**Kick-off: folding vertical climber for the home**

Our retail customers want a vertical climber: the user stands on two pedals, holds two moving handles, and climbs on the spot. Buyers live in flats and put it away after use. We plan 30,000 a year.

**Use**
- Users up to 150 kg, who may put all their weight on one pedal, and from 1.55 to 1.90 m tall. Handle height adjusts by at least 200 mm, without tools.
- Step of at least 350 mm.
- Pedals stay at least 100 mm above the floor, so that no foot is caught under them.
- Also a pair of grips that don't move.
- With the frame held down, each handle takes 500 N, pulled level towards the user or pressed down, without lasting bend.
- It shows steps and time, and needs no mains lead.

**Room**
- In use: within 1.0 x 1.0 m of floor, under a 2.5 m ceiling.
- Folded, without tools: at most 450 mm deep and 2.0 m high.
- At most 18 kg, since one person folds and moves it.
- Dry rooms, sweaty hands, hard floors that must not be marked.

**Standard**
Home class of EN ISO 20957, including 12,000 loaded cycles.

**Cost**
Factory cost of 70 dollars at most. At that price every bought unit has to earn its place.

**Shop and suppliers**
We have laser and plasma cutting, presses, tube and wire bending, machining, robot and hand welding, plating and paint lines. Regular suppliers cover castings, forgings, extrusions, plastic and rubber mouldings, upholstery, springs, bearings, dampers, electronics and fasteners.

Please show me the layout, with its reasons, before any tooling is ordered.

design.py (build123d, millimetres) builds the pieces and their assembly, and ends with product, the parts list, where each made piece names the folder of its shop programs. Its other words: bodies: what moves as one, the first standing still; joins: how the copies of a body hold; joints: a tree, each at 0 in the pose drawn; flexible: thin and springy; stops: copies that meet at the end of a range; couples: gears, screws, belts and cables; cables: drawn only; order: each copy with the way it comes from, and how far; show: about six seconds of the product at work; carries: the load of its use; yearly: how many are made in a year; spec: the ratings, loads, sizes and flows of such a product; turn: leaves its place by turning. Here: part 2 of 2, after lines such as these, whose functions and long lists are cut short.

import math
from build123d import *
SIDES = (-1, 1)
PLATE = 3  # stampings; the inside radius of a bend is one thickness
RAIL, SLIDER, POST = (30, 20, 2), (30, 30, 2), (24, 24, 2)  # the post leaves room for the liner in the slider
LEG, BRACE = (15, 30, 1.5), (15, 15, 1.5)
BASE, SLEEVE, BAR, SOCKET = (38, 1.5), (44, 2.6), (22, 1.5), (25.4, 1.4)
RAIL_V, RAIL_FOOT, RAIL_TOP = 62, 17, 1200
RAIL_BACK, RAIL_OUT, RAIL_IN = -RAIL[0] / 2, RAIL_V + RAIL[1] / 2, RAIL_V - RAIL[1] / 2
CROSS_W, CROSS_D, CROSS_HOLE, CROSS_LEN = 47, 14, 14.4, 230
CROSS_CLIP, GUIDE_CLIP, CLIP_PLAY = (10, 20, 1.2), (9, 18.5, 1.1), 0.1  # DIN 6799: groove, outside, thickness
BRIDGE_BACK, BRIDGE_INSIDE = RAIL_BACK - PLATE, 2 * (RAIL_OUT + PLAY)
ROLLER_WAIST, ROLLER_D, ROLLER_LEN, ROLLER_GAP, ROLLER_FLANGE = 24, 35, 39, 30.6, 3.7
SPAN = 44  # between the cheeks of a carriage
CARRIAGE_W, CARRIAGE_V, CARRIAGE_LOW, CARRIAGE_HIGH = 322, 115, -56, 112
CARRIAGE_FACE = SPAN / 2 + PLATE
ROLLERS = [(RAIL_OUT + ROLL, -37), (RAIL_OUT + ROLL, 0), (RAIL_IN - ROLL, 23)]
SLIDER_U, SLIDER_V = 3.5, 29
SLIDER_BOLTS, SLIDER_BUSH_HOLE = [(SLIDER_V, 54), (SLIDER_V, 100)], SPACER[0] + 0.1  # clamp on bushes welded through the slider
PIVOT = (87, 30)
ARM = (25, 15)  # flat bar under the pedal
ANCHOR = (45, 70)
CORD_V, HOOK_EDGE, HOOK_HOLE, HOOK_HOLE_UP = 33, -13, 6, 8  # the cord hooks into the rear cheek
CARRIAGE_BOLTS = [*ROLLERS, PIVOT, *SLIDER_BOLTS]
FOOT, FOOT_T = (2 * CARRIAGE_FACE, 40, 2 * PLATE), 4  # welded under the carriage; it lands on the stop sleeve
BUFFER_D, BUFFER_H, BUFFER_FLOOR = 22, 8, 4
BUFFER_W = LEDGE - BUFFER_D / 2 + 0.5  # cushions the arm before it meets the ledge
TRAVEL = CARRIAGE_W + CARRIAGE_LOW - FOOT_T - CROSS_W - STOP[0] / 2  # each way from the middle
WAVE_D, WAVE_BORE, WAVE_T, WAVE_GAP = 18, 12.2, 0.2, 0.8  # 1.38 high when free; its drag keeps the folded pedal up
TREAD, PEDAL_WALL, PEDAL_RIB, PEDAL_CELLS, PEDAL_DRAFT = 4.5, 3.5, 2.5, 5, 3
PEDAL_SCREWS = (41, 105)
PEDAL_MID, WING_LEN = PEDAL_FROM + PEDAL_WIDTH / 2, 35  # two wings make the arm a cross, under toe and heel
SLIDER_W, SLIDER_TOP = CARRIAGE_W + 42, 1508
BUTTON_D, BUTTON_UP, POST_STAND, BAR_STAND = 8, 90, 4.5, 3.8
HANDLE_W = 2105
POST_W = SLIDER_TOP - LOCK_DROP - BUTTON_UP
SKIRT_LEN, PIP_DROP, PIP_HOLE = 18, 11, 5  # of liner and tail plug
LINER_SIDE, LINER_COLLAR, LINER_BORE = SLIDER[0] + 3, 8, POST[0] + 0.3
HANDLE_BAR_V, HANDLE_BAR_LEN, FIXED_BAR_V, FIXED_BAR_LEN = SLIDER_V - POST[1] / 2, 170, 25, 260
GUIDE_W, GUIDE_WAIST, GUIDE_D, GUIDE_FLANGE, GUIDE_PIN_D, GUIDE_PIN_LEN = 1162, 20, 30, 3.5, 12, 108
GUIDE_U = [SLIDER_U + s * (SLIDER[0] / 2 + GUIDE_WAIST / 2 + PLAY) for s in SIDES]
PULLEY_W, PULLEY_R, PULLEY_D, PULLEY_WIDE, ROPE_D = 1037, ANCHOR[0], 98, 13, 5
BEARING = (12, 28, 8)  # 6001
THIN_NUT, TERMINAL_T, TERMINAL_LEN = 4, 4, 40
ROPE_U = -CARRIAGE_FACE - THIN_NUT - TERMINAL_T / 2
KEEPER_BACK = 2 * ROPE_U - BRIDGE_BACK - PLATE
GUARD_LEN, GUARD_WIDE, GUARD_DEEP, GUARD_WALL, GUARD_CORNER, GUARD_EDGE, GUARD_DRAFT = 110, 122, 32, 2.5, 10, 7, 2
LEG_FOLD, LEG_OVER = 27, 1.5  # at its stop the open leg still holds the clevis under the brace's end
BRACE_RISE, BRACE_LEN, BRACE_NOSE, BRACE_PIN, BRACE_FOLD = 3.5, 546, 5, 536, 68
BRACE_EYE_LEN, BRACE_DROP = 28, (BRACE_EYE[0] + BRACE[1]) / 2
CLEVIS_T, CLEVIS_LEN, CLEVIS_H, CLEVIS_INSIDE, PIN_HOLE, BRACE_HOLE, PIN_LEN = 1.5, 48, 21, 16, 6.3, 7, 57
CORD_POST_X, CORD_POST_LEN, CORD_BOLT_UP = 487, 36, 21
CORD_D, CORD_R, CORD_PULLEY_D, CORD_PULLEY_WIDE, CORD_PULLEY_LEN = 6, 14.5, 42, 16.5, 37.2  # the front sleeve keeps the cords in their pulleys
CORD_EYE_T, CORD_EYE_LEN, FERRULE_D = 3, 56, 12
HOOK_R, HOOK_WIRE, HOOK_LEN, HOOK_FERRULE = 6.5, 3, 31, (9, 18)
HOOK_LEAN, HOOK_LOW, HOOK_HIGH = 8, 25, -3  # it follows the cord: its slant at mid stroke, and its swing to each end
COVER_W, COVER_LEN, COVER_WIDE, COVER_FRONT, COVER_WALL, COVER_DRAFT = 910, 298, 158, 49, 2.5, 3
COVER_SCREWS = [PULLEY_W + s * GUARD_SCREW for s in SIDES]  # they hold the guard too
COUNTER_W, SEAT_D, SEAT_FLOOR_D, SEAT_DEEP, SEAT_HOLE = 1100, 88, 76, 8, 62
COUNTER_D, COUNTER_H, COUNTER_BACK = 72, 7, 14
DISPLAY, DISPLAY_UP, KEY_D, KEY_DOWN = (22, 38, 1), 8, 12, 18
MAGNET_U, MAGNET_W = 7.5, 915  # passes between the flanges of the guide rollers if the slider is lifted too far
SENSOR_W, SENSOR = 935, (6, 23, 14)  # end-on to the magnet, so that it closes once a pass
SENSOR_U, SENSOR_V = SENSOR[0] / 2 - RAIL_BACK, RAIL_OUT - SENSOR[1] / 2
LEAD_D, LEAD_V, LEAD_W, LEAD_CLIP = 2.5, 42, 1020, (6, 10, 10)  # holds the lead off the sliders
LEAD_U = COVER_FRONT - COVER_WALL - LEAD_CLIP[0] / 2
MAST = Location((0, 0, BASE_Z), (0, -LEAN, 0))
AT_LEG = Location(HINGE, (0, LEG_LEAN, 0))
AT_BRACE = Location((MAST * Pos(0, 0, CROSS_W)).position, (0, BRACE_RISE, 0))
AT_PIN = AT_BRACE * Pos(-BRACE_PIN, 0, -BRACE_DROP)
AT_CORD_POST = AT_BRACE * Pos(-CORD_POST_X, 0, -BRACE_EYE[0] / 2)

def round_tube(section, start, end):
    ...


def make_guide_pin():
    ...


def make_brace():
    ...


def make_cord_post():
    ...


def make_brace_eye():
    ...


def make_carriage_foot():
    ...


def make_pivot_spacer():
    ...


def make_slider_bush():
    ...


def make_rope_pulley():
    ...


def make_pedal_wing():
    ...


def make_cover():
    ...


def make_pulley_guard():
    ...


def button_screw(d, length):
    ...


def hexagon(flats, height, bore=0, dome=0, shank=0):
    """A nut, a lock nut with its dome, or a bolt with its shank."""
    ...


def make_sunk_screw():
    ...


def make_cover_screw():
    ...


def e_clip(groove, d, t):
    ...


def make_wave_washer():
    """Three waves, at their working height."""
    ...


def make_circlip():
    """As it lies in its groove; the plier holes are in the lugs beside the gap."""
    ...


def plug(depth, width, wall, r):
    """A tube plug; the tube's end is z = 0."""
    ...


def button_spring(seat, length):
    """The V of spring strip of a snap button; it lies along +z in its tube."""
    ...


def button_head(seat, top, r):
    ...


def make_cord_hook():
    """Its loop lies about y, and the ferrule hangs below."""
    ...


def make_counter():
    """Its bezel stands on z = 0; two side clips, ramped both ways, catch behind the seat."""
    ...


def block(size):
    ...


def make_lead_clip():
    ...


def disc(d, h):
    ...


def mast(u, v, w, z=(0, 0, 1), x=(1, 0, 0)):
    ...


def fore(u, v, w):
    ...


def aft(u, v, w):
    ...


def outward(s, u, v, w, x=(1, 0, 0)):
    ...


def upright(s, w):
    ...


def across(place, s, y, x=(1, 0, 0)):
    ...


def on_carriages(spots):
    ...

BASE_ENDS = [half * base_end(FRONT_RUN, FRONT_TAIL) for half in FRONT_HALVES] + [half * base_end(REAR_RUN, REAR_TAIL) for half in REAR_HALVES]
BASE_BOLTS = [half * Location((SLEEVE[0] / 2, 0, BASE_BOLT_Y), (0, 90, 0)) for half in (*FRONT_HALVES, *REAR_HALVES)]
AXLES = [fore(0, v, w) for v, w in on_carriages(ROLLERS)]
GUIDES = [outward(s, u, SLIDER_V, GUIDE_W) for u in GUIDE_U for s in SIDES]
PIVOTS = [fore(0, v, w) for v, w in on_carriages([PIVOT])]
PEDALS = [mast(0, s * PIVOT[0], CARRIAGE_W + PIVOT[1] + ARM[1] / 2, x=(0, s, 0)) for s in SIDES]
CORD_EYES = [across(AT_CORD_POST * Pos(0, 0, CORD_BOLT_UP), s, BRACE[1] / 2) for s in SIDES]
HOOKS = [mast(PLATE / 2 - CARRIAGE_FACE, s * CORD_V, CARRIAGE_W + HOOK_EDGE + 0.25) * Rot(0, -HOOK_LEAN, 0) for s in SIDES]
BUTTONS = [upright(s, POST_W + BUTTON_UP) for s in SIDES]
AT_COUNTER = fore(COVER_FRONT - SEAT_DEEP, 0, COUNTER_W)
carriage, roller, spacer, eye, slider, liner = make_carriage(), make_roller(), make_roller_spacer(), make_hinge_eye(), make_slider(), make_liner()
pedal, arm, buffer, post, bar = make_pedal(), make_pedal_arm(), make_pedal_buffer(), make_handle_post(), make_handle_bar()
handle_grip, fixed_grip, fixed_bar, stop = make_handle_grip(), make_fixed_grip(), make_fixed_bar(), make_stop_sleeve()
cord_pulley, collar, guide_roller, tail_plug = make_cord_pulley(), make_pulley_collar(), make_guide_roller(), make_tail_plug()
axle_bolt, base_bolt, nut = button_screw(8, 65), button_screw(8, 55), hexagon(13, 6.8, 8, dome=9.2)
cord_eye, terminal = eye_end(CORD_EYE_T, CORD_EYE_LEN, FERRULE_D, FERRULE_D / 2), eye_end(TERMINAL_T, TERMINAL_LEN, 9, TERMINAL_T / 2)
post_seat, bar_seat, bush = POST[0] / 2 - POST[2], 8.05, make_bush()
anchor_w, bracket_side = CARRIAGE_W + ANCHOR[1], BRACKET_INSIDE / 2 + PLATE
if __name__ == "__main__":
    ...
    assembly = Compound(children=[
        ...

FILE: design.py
        *[outward(s, 0, CORD_V, CROSS_W) * cord_pulley for s in SIDES],  # Cord pulley
        AT_BRACE * Location((0, 0, -BRACE_DROP), (0, -90, 0)) * make_brace(),  # Brace-1
        across(AT_BRACE, 1, 0) * make_brace_eye(),  # Brace eye-1

        AT_CORD_POST * make_cord_post(),  # Cord post-1
        AT_CORD_POST * Pos(0, 0, CORD_POST_LEN) * plug(*BRACE, BRACE[2] + 1),  # Post plug-1
        *[place * cord_eye for place in CORD_EYES],  # Cord eye
        *[place * make_cord_hook() for place in HOOKS],  # Cord hook
        CORD_EYES[0] * Pos(0, 0, CORD_EYE_T) * button_screw(8, 35),  # Cord bolt-1
        CORD_EYES[1] * Pos(0, 0, CORD_EYE_T) * nut,  # Cord nut-1
        *[mast(0, s * CARRIAGE_V, CARRIAGE_W, (0, -s, 0), (0, 0, 1)) * carriage for s in SIDES],  # Carriage
        *[mast(0, s * (CARRIAGE_V - FOOT[1] / 2), CARRIAGE_W + CARRIAGE_LOW - FOOT_T) * make_carriage_foot() for s in SIDES],  # Carriage foot
        *[axle * roller for axle in AXLES],  # Roller
        *[axle * Rot(turn, 0, 0) * Pos(0, 0, ROLLER_LEN / 2) * bush for axle in AXLES for turn in (0, 180)],  # Bush
        *[axle * spacer for axle in AXLES],  # Roller spacer
        *[place * make_pivot_spacer() for place in PIVOTS],  # Pivot spacer
        *[place * Pos(0, 0, -WAVE_GAP / 2) * eye for place in PIVOTS],  # Hinge eye
        *[place * Pos(0, 0, SPAN / 2 - WAVE_GAP) * make_wave_washer() for place in PIVOTS],  # Wave washer
        *[fore(CARRIAGE_FACE, v, w) * axle_bolt for v, w in on_carriages(CARRIAGE_BOLTS)],  # Carriage bolt
        *[aft(-CARRIAGE_FACE, v, w) * nut for v, w in on_carriages(CARRIAGE_BOLTS)],  # Carriage nut
        *[fore(0, v, w) * make_slider_bush() for v, w in on_carriages(SLIDER_BOLTS)],  # Slider bush
        *[fore(-SPAN / 2, s * ANCHOR[0], anchor_w) * hexagon(13, 5.3, 8, shank=25) for s in SIDES],  # Anchor bolt
        *[aft(-CARRIAGE_FACE, s * ANCHOR[0], anchor_w) * hexagon(13, THIN_NUT, 8) for s in SIDES],  # Thin nut
        *[aft(ROPE_U + TERMINAL_T / 2, s * ANCHOR[0], anchor_w) * terminal for s in SIDES],  # Rope terminal
        *[aft(ROPE_U - TERMINAL_T / 2, s * ANCHOR[0], anchor_w) * nut for s in SIDES],  # Anchor nut
        *[outward(s, 0, CARRIAGE_V, CARRIAGE_W + BUFFER_W) * buffer for s in SIDES],  # Pedal buffer
        *[outward(s, 0, CARRIAGE_V + BUFFER_FLOOR, CARRIAGE_W + BUFFER_W) * button_screw(5, 16) for s in SIDES],  # Buffer screw
        *[outward(-s, 0, PLATE - CARRIAGE_V, CARRIAGE_W + BUFFER_W) * hexagon(8, 4.7, 5, dome=6.2) for s in SIDES],  # Buffer nut
        *[outward(s, 0, PIVOT[0], CARRIAGE_W + PIVOT[1], (-s, 0, 0)) * arm for s in SIDES],  # Pedal arm
        *[end(s * ARM[0] / 2, v, w) * make_pedal_wing() for v, w in on_carriages([(PIVOT[0] + PEDAL_MID, PIVOT[1])]) for s, end in ((1, fore), (-1, aft))],  # Pedal wing
        *[place * pedal for place in PEDALS],  # Pedal
        *[place * Pos(x, 0, TREAD) * make_sunk_screw() for place in PEDALS for x in PEDAL_SCREWS],  # Pedal screw, thread lock
        *[upright(s, SLIDER_W) * slider for s in SIDES],  # Slider
        *[upright(s, SLIDER_TOP) * liner for s in SIDES],  # Liner
        *[upright(s, POST_W) * post for s in SIDES],  # Handle post

        *[upright(s, POST_W) * Rot(180, 0, 0) * tail_plug for s in SIDES],  # Tail plug
        *[place * button_spring(post_seat, 48) for place in BUTTONS],  # Button clip
        *[place * button_head(post_seat, POST[0] / 2 + POST_STAND, 1) for place in BUTTONS],  # Height button
        *[outward(s, SLIDER_U, HANDLE_BAR_V, HANDLE_W) * bar for s in SIDES],  # Handle bar
        *[outward(-s, SLIDER_U, -HANDLE_BAR_V, HANDLE_W) * plug(BAR[0], *BAR, 0) for s in SIDES],  # Bar plug
        *[outward(s, SLIDER_U, HANDLE_BAR_V + HANDLE_BAR_LEN, HANDLE_W) * handle_grip for s in SIDES],  # Handle grip
        *[place * guide_roller for place in GUIDES],  # Guide roller
        *[outward(1, u, 0, GUIDE_W) * make_guide_pin() for u in GUIDE_U],  # Guide pin
        *[outward(1, u, -GUIDE_CLIP[2] / 2, GUIDE_W, (-1, 0, 0)) * e_clip(*GUIDE_CLIP) for u in GUIDE_U],  # Guide clip
        aft(KEEPER_BACK, 0, PULLEY_W) * button_screw(10, 45),  # Pulley bolt-1
        *[end(ROPE_U + s * BEARING[2] / 2, 0, PULLEY_W) * collar for s, end in ((1, fore), (-1, aft))],  # Pulley collar
        fore(ROPE_U - BEARING[2] / 2, 0, PULLEY_W) * round_tube((17.1, 2.55), 0, BEARING[2]),  # Bearing inner ring-1
        fore(ROPE_U - BEARING[2] / 2, 0, PULLEY_W) * round_tube((BEARING[1], 5.15), 0, BEARING[2]),  # Bearing outer ring-1
        fore(ROPE_U, 0, PULLEY_W) * make_rope_pulley(),  # Rope pulley-1

        aft(ROPE_U - BEARING[2] / 2, 0, PULLEY_W) * make_circlip(),  # Circlip-1
        fore(RAIL_BACK, 0, PULLEY_W) * hexagon(16, 8.4, 10, dome=11.4),  # Pulley nut-1
        aft(BRIDGE_BACK, 0, PULLEY_W) * make_pulley_guard(),  # Pulley guard-1
        fore(0, 0, COVER_W) * make_cover(),  # Cover-1
        *[aft(BRIDGE_BACK - GUARD_WALL, s * RAIL_V, w) * make_cover_screw() for w in COVER_SCREWS for s in SIDES],  # Cover screw
        AT_COUNTER * make_counter(),  # Counter-1
        AT_COUNTER * Pos(DISPLAY_UP, 0, COUNTER_H - DISPLAY[2] / 2) * block(DISPLAY),  # Counter display-1
        outward(1, MAGNET_U, SLIDER_V + SLIDER[1] / 2, MAGNET_W) * disc(10, 3),  # Magnet-1
        mast(SENSOR_U, SENSOR_V, SENSOR_W) * block(SENSOR),  # Reed sensor-1
        mast(LEAD_U, LEAD_V, LEAD_W) * make_lead_clip(),  # Lead clip-1
    ])


# The product

def at(place, *spot):
    return list((place * Pos(*spot)).position)


def way(place, *step):
    return list(Vector(at(place, *step)) - place.position)


def copies(name, *numbers):
    return [f"{name}-{k}" for k in numbers]


def each(k, *names):
    return [f"{name}-{k}" for name in names]


def put(names, direction=None, travel=60):
    return {"put": names, "from": direction, "travel": travel} if direction else {"put": names}


def group(name, *steps):
    return {"group": name, "steps": list(steps)}


def made(material, finish, *names):
    return {name: {"folder": name.lower().replace(" ", "_"), "material": material, "finish": finish} for name in names}


def bought(name, material, finish, grams):
    return {"bought": name, "material": material, "finish": finish, "grams": grams}


def hinge(name, on, place, axis, **more):
    return {"name": name, "type": "hinge", "on": on, "moves": name, "at": at(place, 0, 0, 0), "axis": axis, **more}


def slide(name, on, place, axis, **more):
    return {**hinge(name, on, place, axis, **more), "type": "slide"}


UP, DOWN, FORE, AFT = way(MAST, 0, 0, 1), way(MAST, 0, 0, -1), way(MAST, 1, 0, 0), way(MAST, -1, 0, 0)
NEAR, FAR = [0, -1, 0], [0, 1, 0]
HANDS = [(1, -1, "left", NEAR, FAR), (2, 1, "right", FAR, NEAR)]  # number, side, name, outward, inward
GREY, SILVER, DARK = "#8e9296 paint", "#b0b4b9 paint", "#4b4f53 paint"
MILD, STRONG = "mild steel S235", "structural steel S355"
POST_DOWN, POST_UP = HANDLE_W - BAR[0] / 2 - SLIDER_TOP - LINER_COLLAR, SLIDER_TOP - SKIRT_LEN - POST_W
PIN_OUT = PIN_LEN + 3


def roller_steps(k):
    return group(f"roller {k}", put(copies("Roller", k)), put(copies("Bush", 2 * k - 1), FORE, 30), put(copies("Bush", 2 * k), AFT, 30), put(copies("Roller spacer", k), FORE))


def side_steps(k, s, name, out, inward):
    r, b = 3 * k - 2, 6 * k - 5
    return [
        roller_steps(r), roller_steps(r + 1), roller_steps(r + 2),
        group(f"{name} pedal", put(each(k, "Hinge eye")), put(each(k, "Pedal arm"), out, 20), put(copies("Pedal wing", 2 * k - 1), FORE, 20), put(copies("Pedal wing", 2 * k), AFT, 20),
              put(each(k, "Pedal"), UP, 30), put(copies("Pedal screw, thread lock", 2 * k - 1, 2 * k), UP, 30), put(each(k, "Pivot spacer"), FORE), put(each(k, "Wave washer"), FORE, 20)),
        group(f"{name} carriage", put(each(k, "Carriage")), put(each(k, "Carriage foot"), DOWN, 20), {"put": each(k, "Anchor bolt"), "path": [way(MAST, 26, 0, 0), way(MAST, 0, 0, 60)]},
              put(each(k, "Thin nut"), AFT, 30), put(each(k, "Pedal buffer"), out, 20), put(each(k, "Buffer screw"), out, 20), put(each(k, "Buffer nut"), inward, 20),
              put([f"@roller {r}"], inward, 100), put([f"@roller {r + 1}"], inward, 100), put([f"@{name} pedal"], UP),
              put(copies("Carriage bolt", b, b + 1, b + 3), FORE, 70), put(copies("Carriage nut", b, b + 1, b + 3), AFT, 20)),
        put([f"@{name} carriage"], out, 80),
        {"put": [f"@roller {r + 2}"], "path": [way(MAST, 0, 0, -90), [0, -s * 10, 0], way(MAST, 60, 0, 0)]},
        put(copies("Carriage bolt", b + 2), FORE, 70), put(copies("Carriage nut", b + 2), AFT, 20), put(each(k, "Rope terminal"), AFT, 30), put(each(k, "Anchor nut"), AFT, 30),
    ]


def guide_steps(k):
    return [put(copies("Guide roller", 2 * k - 1, 2 * k), FORE, 90), put(each(k, "Guide pin"), NEAR, 140), put(each(k, "Guide clip"), FORE, 90)]


def slider_steps(k, s, name, out, inward):
    pressed, b = {"aside": {f"Height button-{k}": [0, -s * (POST_STAND + POST[2]), 0]}}, 6 * k - 5
    return [
        group(f"{name} handle", put(each(k, "Handle post")), put(each(k, "Handle bar"), UP, 20), put(each(k, "Bar plug"), inward, 20), put(each(k, "Handle grip"), out, 140)),
        group(f"{name} tube", put(each(k, "Slider")), put(copies("Slider bush", 2 * k - 1, 2 * k), FORE)),
        # The liner is snapped in while its pips lie over the post's relief; the post is then pushed home with its button pressed
        group(f"{name} slider", put(each(k, "Button clip", "Height button")), {**put([f"@{name} handle"], UP, 150), **pressed}, {**put(each(k, "Liner"), DOWN, 200), **pressed},
              put(each(k, "Tail plug"), DOWN, 30), {**put([f"@{name} tube"], DOWN, 200), **pressed}),
        {"put": [f"@{name} slider"], "path": [way(MAST, 0, 0, 80), way(MAST, 90, 0, 0)]},
        put(copies("Carriage bolt", b + 4, b + 5), FORE, 70), put(copies("Carriage nut", b + 4, b + 5), AFT, 20),
    ]


def bar_steps(k, s, name, out, inward):
    return [group(f"{name} bar", put(each(k, "Fixed bar")), put(each(k, "Bar button"), inward, 110), put(each(k, "Fixed grip"), out, 180)), put([f"@{name} bar"], out, 90)]


def base_steps(k, tube, j, out):
    return [group(f"base {k}", put(each(j, tube)), put(each(k, "Foot cap"), way(BASE_ENDS[k - 1], 0, 0, 1), 45)), put([f"@base {k}"], out, 140),
            put(each(k, "Base bolt"), way(BASE_BOLTS[k - 1], 0, 0, 1)), put(each(k, "Base nut"), way(BASE_BOLTS[k - 1], 0, 0, -1), 20)]


def rope():
    turns = [(math.cos(math.radians(a)), math.sin(math.radians(a))) for a in range(180, -1, -30)]
    ends = [at(MAST, ROPE_U, s * ANCHOR[0], CARRIAGE_W + ANCHOR[1] + TERMINAL_LEN) for s in SIDES]
    wrap = [["frame", at(MAST, ROPE_U, PULLEY_R * c, PULLEY_W + PULLEY_R * s), way(MAST, 0, s, -c)] for c, s in turns]
    return {"d": ROPE_D, "finish": "black plastic", "through": [["left", ends[0], UP], *wrap, ["right", ends[1], DOWN]]}


def cord(k, s, name):
    turns = [(math.cos(math.radians(a)), math.sin(math.radians(a))) for a in (-110, -70, -30, 10)]
    wrap = [["frame", at(MAST, CORD_R * c, s * CORD_V, CROSS_W + CORD_R * n), way(MAST, -n, 0, c)] for c, n in turns]
    eye = ["brace", at(CORD_EYES[k - 1], CORD_EYE_LEN, 0, FERRULE_D / 2), way(AT_BRACE, 1, 0, 0)]
    hook = [f"{name} hook", at(HOOKS[k - 1], 0, 0, -HOOK_LEN), way(HOOKS[k - 1], 0, 0, 1)]
    return {"d": CORD_D, "finish": "black rubber", "through": [eye, *wrap, hook]}


def sensor_lead():
    """Two cores in one sheath; a loop beyond the clip lets the counter come out for its cell."""
    start, clip = at(MAST, SENSOR_U, RAIL_IN, SENSOR_W + SENSOR[2] / 2), at(MAST, LEAD_U, LEAD_V, LEAD_W)
    loop = [at(MAST, LEAD_U, v, LEAD_W + w) for v, w in ((0.8 * LEAD_V, 15), (0.3 * LEAD_V, -45))]
    spots = [(start, UP), (clip, UP), *[(spot, NEAR) for spot in loop], (at(AT_COUNTER, 0.2 - SEAT_HOLE / 2, 0, -COUNTER_BACK / 2), UP)]
    return {"d": LEAD_D, "finish": "black plastic", "through": [["frame", *spot] for spot in spots]}


product = {
    "name": "Folding vertical climber",
    "yearly": 30000,
    "pieces": {
        **made(MILD, GREY, "Pulley keeper", "Hinge bracket", "Grip socket", "Leg bush", "Clevis", "Brace stop", "Brace", "Brace eye", "Cord post"),
        **made(STRONG, GREY, "Front sleeve", "Rear sleeve", "Rail", "Bridge", "Guide yoke", "Rear leg", "Leg stop", "Carriage", "Carriage foot",
               "Pedal arm", "Pedal wing", "Hinge eye", "Fixed bar"),
        **made(STRONG, SILVER, "Front base", "Rear base"),
        **made(STRONG, DARK, "Slider", "Slider bush", "Handle post", "Handle bar"),
        **made(MILD, "zinc steel", "Pivot spacer", "Pulley collar"),
        **made("steel C45", "bright steel", "Roller spacer"),
        **made("steel C45", "zinc steel", "Cross bar", "Guide pin"),
        **made("PA6", "black plastic", "Roller", "Rope pulley", "Cord pulley", "Liner", "Tail plug"),
        **made("acetal (POM)", "black plastic", "Guide roller"),
        **made("PP-GF30", "black plastic", "Pedal"),
        **made("ABS", "black plastic", "Cover", "Pulley guard"),
        **made("rubber EPDM", "black rubber", "Foot cap", "Stop sleeve", "Pedal buffer"),
        # The grips are matt dark red rubber
        **made("rubber EPDM", "#5e1c19 plastic", "Handle grip", "Fixed grip"),
        **{name: {"bought": size, "finish": "zinc steel"} for size, names in {
            "ISO7380 M8x65": ("Carriage bolt",), "ISO7380 M8x55": ("Base bolt", "Hinge bolt"), "ISO7380 M8x35": ("Cord bolt",),
            "ISO7380 M10x45": ("Pulley bolt",), "ISO7380 M5x16": ("Buffer screw",), "ISO4017 M8x25": ("Anchor bolt",),
            "ISO10642 M5x16": ("Pedal screw, thread lock",), "ISO7040 M5": ("Buffer nut",),
            "ISO7040 M8": ("Carriage nut", "Base nut", "Hinge nut", "Cord nut", "Anchor nut"), "ISO7040 M10": ("Pulley nut",),
            "ISO4035 M8": ("Thin nut",), "TAPPING 4.8x50": ("Cover screw",), "DIN6799 10": ("E-clip",), "DIN6799 9": ("Guide clip",), "MAGNET 10x3": ("Magnet",),
            "BEARING 6001": ("Bearing inner ring", "Bearing outer ring")}.items() for name in names},
        "Bush": bought("flanged sintered bronze bush 12 x 16 x 20, flange 20 x 2", "sintered bronze SINT-A50, oil-soaked", "bronze", 13),
        "Wave washer": {**bought("wave spring washer 12 x 18 x 0.2, for 12 mm shaft, 25 N", "spring steel", "bright steel", 0.2), "flexible": True},
        "Button clip": bought("V spring clip with straight-sided 8 mm button, for 24 x 24 tube", "spring steel", "zinc steel", 5),
        "Height button": bought("V spring clip with straight-sided 8 mm button, for 24 x 24 tube", "steel", "zinc steel", 2),
        "Bar button": {**bought("V spring clip with domed 8 mm button, for 22 mm tube", "spring steel", "zinc steel", 6.8), "flexible": True},
        "Circlip": {**bought("bore circlip DIN 472 28 x 1.2, groove 29.4 x 1.3", "spring steel", "blackened steel", 1.8), "flexible": True},
        "Lock pin": bought("detent pin 6 x 50 with ring, stainless, 17 kN double shear", "stainless steel 304", "stainless steel", 14.8),
        "Pin ring": bought("detent pin 6 x 50 with ring, stainless, 17 kN double shear", "stainless steel 304", "stainless steel", 1),
        "Post plug": bought("ribbed plug for tube 15 x 15 x 1.5", "polyethylene", GREY.replace("paint", "plastic"), 1.5),
        "Bar plug": bought("ribbed plug for tube dia. 22 x 1.5", "polyethylene", "black plastic", 2),
        "Rope terminal": bought("M8 eye terminal, swaged on coated 7x19 steel rope 4/5 mm, breaking load 9 kN", "steel", "zinc steel", 20),
        "Cord eye": bought("M8 eye with ferrule, crimped on a 6 mm latex resistance cord, 440 mm free length, rated to 200 % stretch", "steel", "blackened steel", 14),
        "Cord hook": bought("3 mm wire hook with ferrule, crimped on the other end of the latex resistance cord", "spring steel", "blackened steel", 7),
        "Counter": bought("round snap-in counter for steps and time, with LCD and 1.5 V cell", "ABS", "#a9adb2 plastic", 45),
        "Counter display": bought("round snap-in counter for steps and time, with LCD and 1.5 V cell", "glass", "#59625a plastic", 3),
        "Lead clip": bought("self-adhesive clip for 2.5 mm cable", "PA6", "black plastic", 0.6),
        "Reed sensor": bought("self-adhesive reed sensor with two-core lead and plug", "ABS", "black plastic", 4),
    },
    "bodies": {
        "frame": ["Front sleeve-1"],
        **{name: [*each(k, "Carriage", "Carriage foot", "Slider", "Liner", "Anchor bolt", "Thin nut", "Anchor nut", "Rope terminal"),
                  *each(k, "Pedal buffer", "Buffer screw", "Buffer nut", "Pivot spacer", "Wave washer"),
                  *[copy for piece in ("Carriage bolt", "Carriage nut") for copy in copies(piece, *range(6 * k - 5, 6 * k + 1))],
                  *copies("Roller spacer", 3 * k - 2, 3 * k - 1, 3 * k), *copies("Slider bush", 2 * k - 1, 2 * k), *["Magnet-1"] * (s > 0)] for k, s, name, *_ in HANDS},
        **{f"{name} pedal": [*each(k, "Pedal", "Pedal arm", "Hinge eye"), *copies("Pedal wing", 2 * k - 1, 2 * k), *copies("Pedal screw, thread lock", 2 * k - 1, 2 * k)] for k, s, name, *_ in HANDS},
        **{f"{name} handle": each(k, "Handle post", "Tail plug", "Handle bar", "Handle grip", "Bar plug", "Button clip") for k, s, name, *_ in HANDS},
        **{f"{name} hook": each(k, "Cord hook") for k, s, name, *_ in HANDS},
        **{f"{name} button": each(k, "Height button") for k, s, name, *_ in HANDS},
        **{f"{name} cord pulley": each(k, "Cord pulley") for k, s, name, *_ in HANDS},
        **{f"roller {k}": [f"Roller-{k}", *copies("Bush", 2 * k - 1, 2 * k)] for k in range(1, len(AXLES) + 1)},
        **{f"guide roller {k}": each(k, "Guide roller") for k in range(1, len(GUIDES) + 1)},
        "pulley": ["Rope pulley-1", "Bearing outer ring-1", "Circlip-1"],
        "leg": [*each(1, "Rear leg", "Leg bush", "Rear sleeve", "Clevis", "Brace stop"), *copies("Rear base", 1, 2), *each(3, "Foot cap", "Base bolt", "Base nut"), *each(4, "Foot cap", "Base bolt", "Base nut")],
        "brace": [*each(1, "Brace", "Brace eye", "Cord post", "Post plug", "Cord bolt", "Cord nut"), *copies("Cord eye", 1, 2)],
        "pin": ["Lock pin-1", "Pin ring-1"],
    },
    "joins": [
        # MIG welds
        *[[*each(1, a, b), "weld"] for a, b in [("Hinge bracket", "Bridge"), ("Leg stop", "Hinge bracket"), ("Pulley keeper", "Bridge"), ("Rear leg", "Rear sleeve"), ("Leg bush", "Rear leg"),
                                                ("Clevis", "Rear leg"), ("Brace stop", "Clevis"), ("Brace eye", "Brace"), ("Cord post", "Brace")]],
        *[[f"Rail-{k}", other, "weld"] for k in (1, 2) for other in each(1, "Front sleeve", "Bridge", "Guide yoke", "Grip socket")],
        *[[f"{a}-{k + 1}", f"{b}-{k // 2 + 1}", "weld"] for k in range(4) for a, b in (("Slider bush", "Slider"), ("Pedal wing", "Pedal arm"))],
        *[[*each(k, a, b), how] for k in (1, 2) for a, b, how in [
            ("Pedal arm", "Hinge eye", "weld"), ("Handle bar", "Handle post", "weld"), ("Handle grip", "Handle bar", "press"), ("Fixed grip", "Fixed bar", "press"),
            ("Bar plug", "Handle bar", "press"), ("Liner", "Slider", "snap"), ("Button clip", "Handle post", "clamp"), ("Bar button", "Fixed bar", "snap"),
            ("Foot cap", "Front base", "press"), ("Carriage foot", "Carriage", "weld"), ("Tail plug", "Handle post", "snap")]],
        *[[f"Foot cap-{k + 2}", f"Rear base-{k}", "press"] for k in (1, 2)],
        # With its button pressed, each fixed bar slides out of the socket for storage
        *[[f"Bar button-{k}", "Grip socket-1", "snap"] for k in (1, 2)],
        *[[f"Stop sleeve-{k}", "Cross bar-1", "press"] for k in (1, 2)],
        *[[f"Bush-{k + 1}", f"Roller-{k // 2 + 1}", "press"] for k in range(2 * len(AXLES))],
        *[[f"Pulley collar-{k}", "Bearing inner ring-1", "press"] for k in (1, 2)],
        ["Bearing outer ring-1", "Rope pulley-1", "press"], ["Circlip-1", "Rope pulley-1", "snap"], ["Post plug-1", "Cord post-1", "press"], ["Counter-1", "Cover-1", "snap"],
        ["Magnet-1", "Slider-2", "glue"], ["Reed sensor-1", "Rail-2", "glue"], ["Lead clip-1", "Cover-1", "glue"], ["Counter display-1", "Counter-1", "glue"],
    ],
    "joints": [
        # Each side has a lower stop only: when it lands, the rope lifts the other side no further
        slide("left", "frame", mast(0, -RAIL_V, CARRIAGE_W), UP, range=[-TRAVEL, TRAVEL]),
        slide("right", "frame", mast(0, RAIL_V, CARRIAGE_W), UP, range=[-TRAVEL, TRAVEL]),
        # In use the ledge carries the pedal; only when it is folded does the wave washer hold it
        *[hinge(f"{name} pedal", name, PIVOTS[k - 1], FORE if s > 0 else AFT, range=[0, 90], holds_by=each(k, "Wave washer", "Hinge eye")) for k, s, name, *_ in HANDS],
        # The button catches at five settings; below the last one the post is only stowed
        *[slide(f"{name} handle", name, upright(s, SLIDER_TOP), UP, range=[-POST_DOWN, POST_UP],
                after={f"{name} button": POST_STAND}, holds_by=each(k, "Height button", "Slider")) for k, s, name, *_ in HANDS],
        *[slide(f"{name} button", f"{name} handle", BUTTONS[k - 1], inward, range=[0, POST_STAND]) for k, s, name, out, inward in HANDS],
        *[hinge(f"{name} hook", name, HOOKS[k - 1], NEAR, slack=True) for k, s, name, *_ in HANDS],
        *[hinge(f"{name} cord pulley", "frame", mast(0, s * CORD_V, CROSS_W), FAR) for k, s, name, *_ in HANDS],
        *[hinge(f"roller {k + 1}", HANDS[k // len(ROLLERS)][2], axle, FORE) for k, axle in enumerate(AXLES)],
        *[hinge(f"guide roller {k + 1}", "frame", axle, FAR) for k, axle in enumerate(GUIDES)],
        hinge("pulley", "frame", mast(ROPE_U, 0, PULLEY_W), FORE),
        # Its sprung ball keeps the pin in, and its ring swings
        slide("pin", "leg", AT_PIN, FAR, range=[0, PIN_OUT], comes_out=True),
        hinge("brace", "frame", AT_BRACE, FAR, range=[0, BRACE_FOLD], after={"pin": PIN_OUT}, holds_by=["Lock pin-1", "Brace-1"]),
        hinge("leg", "frame", AT_LEG, NEAR, range=[-LEG_OVER, LEG_FOLD], after={"pin": PIN_OUT, "brace": BRACE_FOLD}, lifted=True, holds_by=["Lock pin-1", "Brace-1"]),
    ],
    "stops": [
        *[{"joint": name, "at": -TRAVEL, "between": each(k, "Carriage foot", "Stop sleeve")} for k, s, name, *_ in HANDS],
        *[{"joint": f"{name} pedal", "at": 0, "between": each(k, "Pedal arm", "Carriage")} for k, s, name, *_ in HANDS],
        *[{"joint": f"{name} handle", "at": -POST_DOWN, "between": each(k, "Handle bar", "Liner")} for k, s, name, *_ in HANDS],
        *[{"joint": f"{name} handle", "at": POST_UP, "between": each(k, "Tail plug", "Liner")} for k, s, name, *_ in HANDS],
        {"joint": "brace", "at": 0, "between": ["Brace-1", "Clevis-1"]},
        {"joint": "leg", "at": -LEG_OVER, "between": ["Rear leg-1", "Leg stop-1"]},
        {"joint": "leg", "at": LEG_FOLD, "between": ["Clevis-1", "Brace-1"]},
    ],
    "couples": [{"follows": "right", "drive": "left", "ratio": -1, "cable": True}],
    "cables": [rope(), *[cord(k, s, name) for k, s, name, *_ in HANDS], sensor_lead()],

    # Each weldment is powder coated before anything is fitted to it. Rope and cords come with their ends on,
    # and the rope is laid over its pulley before this goes in
    "order": [
        put(["Front sleeve-1"]), put(copies("Rail", 1, 2), UP, 30), put(["Bridge-1"], AFT, 30), put(["Pulley keeper-1"], AFT, 20),
        put(["Hinge bracket-1"], AFT, 20), put(["Leg stop-1"], FAR), put(["Guide yoke-1"], AFT, 70), put(["Grip socket-1"], UP, 30),
        group("brace", put(["Brace-1"]), put(["Brace eye-1"], [0, 0, 1], 20), put(["Cord post-1"], [0, 0, 1], 20), put(["Post plug-1"], way(AT_BRACE, 0, 0, 1), 20),
              put(["Cord eye-1"], NEAR, 20), put(["Cord bolt-1"], NEAR, 40), put(["Cord eye-2"], FAR, 20), put(["Cord nut-1"], FAR, 20)),
        put(["@brace"], [0, 0, 1]), put(copies("Cord pulley", 1, 2), FORE), put(["Cross bar-1"], NEAR, 220),
        put(["Stop sleeve-1"], NEAR, 50), put(["Stop sleeve-2"], FAR, 50), put(copies("E-clip", 1, 2), FORE, 30),
        group("bearing", put(["Bearing outer ring-1", "Bearing inner ring-1"]), put(["Pulley collar-1"], FORE, 20), put(["Pulley collar-2"], AFT, 20)),
        group("pulley", put(["Rope pulley-1"]), put(["@bearing"], AFT, 30), put(["Circlip-1"], AFT, 20)),
        put(["@pulley"], DOWN, 130), put(["Pulley bolt-1"], AFT), put(["Pulley nut-1"], FORE, 40),
        *[step for hand in HANDS for step in side_steps(*hand)],
        *guide_steps(1), *[step for hand in HANDS for step in slider_steps(*hand)], *guide_steps(2),
        put(["Magnet-1"], FORE, 40), put(["Reed sensor-1"], FORE, 40),
        group("cover", put(["Cover-1"]), put(["Lead clip-1"], AFT)), put(["@cover"], FORE, 70),
        put(["Pulley guard-1"], AFT, 70), put(copies("Cover screw", 1, 2, 3, 4), AFT, 60), put(each(1, "Counter", "Counter display"), FORE, 30),
        group("leg", put(["Rear sleeve-1"]), put(["Rear leg-1"], way(AT_LEG, 0, 0, 1), 20), put(["Clevis-1"], way(AT_LEG, 1, 0, 0), 20),
              put(["Brace stop-1", "Leg bush-1"], FAR, 40)),
        put(["@leg"], way(AT_LEG, 0, 0, -1), 70), put(["Hinge bolt-1"], NEAR), put(["Hinge nut-1"], FAR, 20), put(["Lock pin-1", "Pin ring-1"], FAR, PIN_OUT),
        *[step for k, s, name, out, _ in HANDS for step in (*base_steps(k, "Front base", k, out), *base_steps(k + 2, "Rear base", k, out))],
        *[step for hand in HANDS for step in bar_steps(*hand)],
        *[{**put(each(k, "Cord hook"), DOWN, 50), "turn": {"at": at(HOOKS[k - 1], 0, 0, 0), "axis": FAR, "angle": 140}} for k in (1, 2)],
    ],
    "show": [{"move": {"left": w, "left hook": a, "right hook": b}, "seconds": 1.5}
             for w, a, b in ((-TRAVEL, HOOK_LOW, HOOK_HIGH), (0, 0, 0), (TRAVEL, HOOK_HIGH, HOOK_LOW), (0, 0, 0))],
    "carries": [{"on": copies("Pedal", 1, 2), "newtons": 1500}],

    "spec": {"size": [None, None, 2070], "work": [{"drive": "left", "by": "foot", "out": "right", "travel": 2 * TRAVEL}],
             "loads": [{"on": "Pedal-1", "newtons": 1500, "way": [0, 0, -1]}, {"on": "Handle grip-1", "newtons": 500, "way": DOWN},
                       {"on": "Fixed grip-1", "newtons": 500, "way": [0, 0, -1]},
                       # A user who leans back; 1.5 times this is the level proof load of a handle, 500 N
                       {"on": "Handle grip-2", "newtons": 335, "way": [1, 0, 0]}]},
}
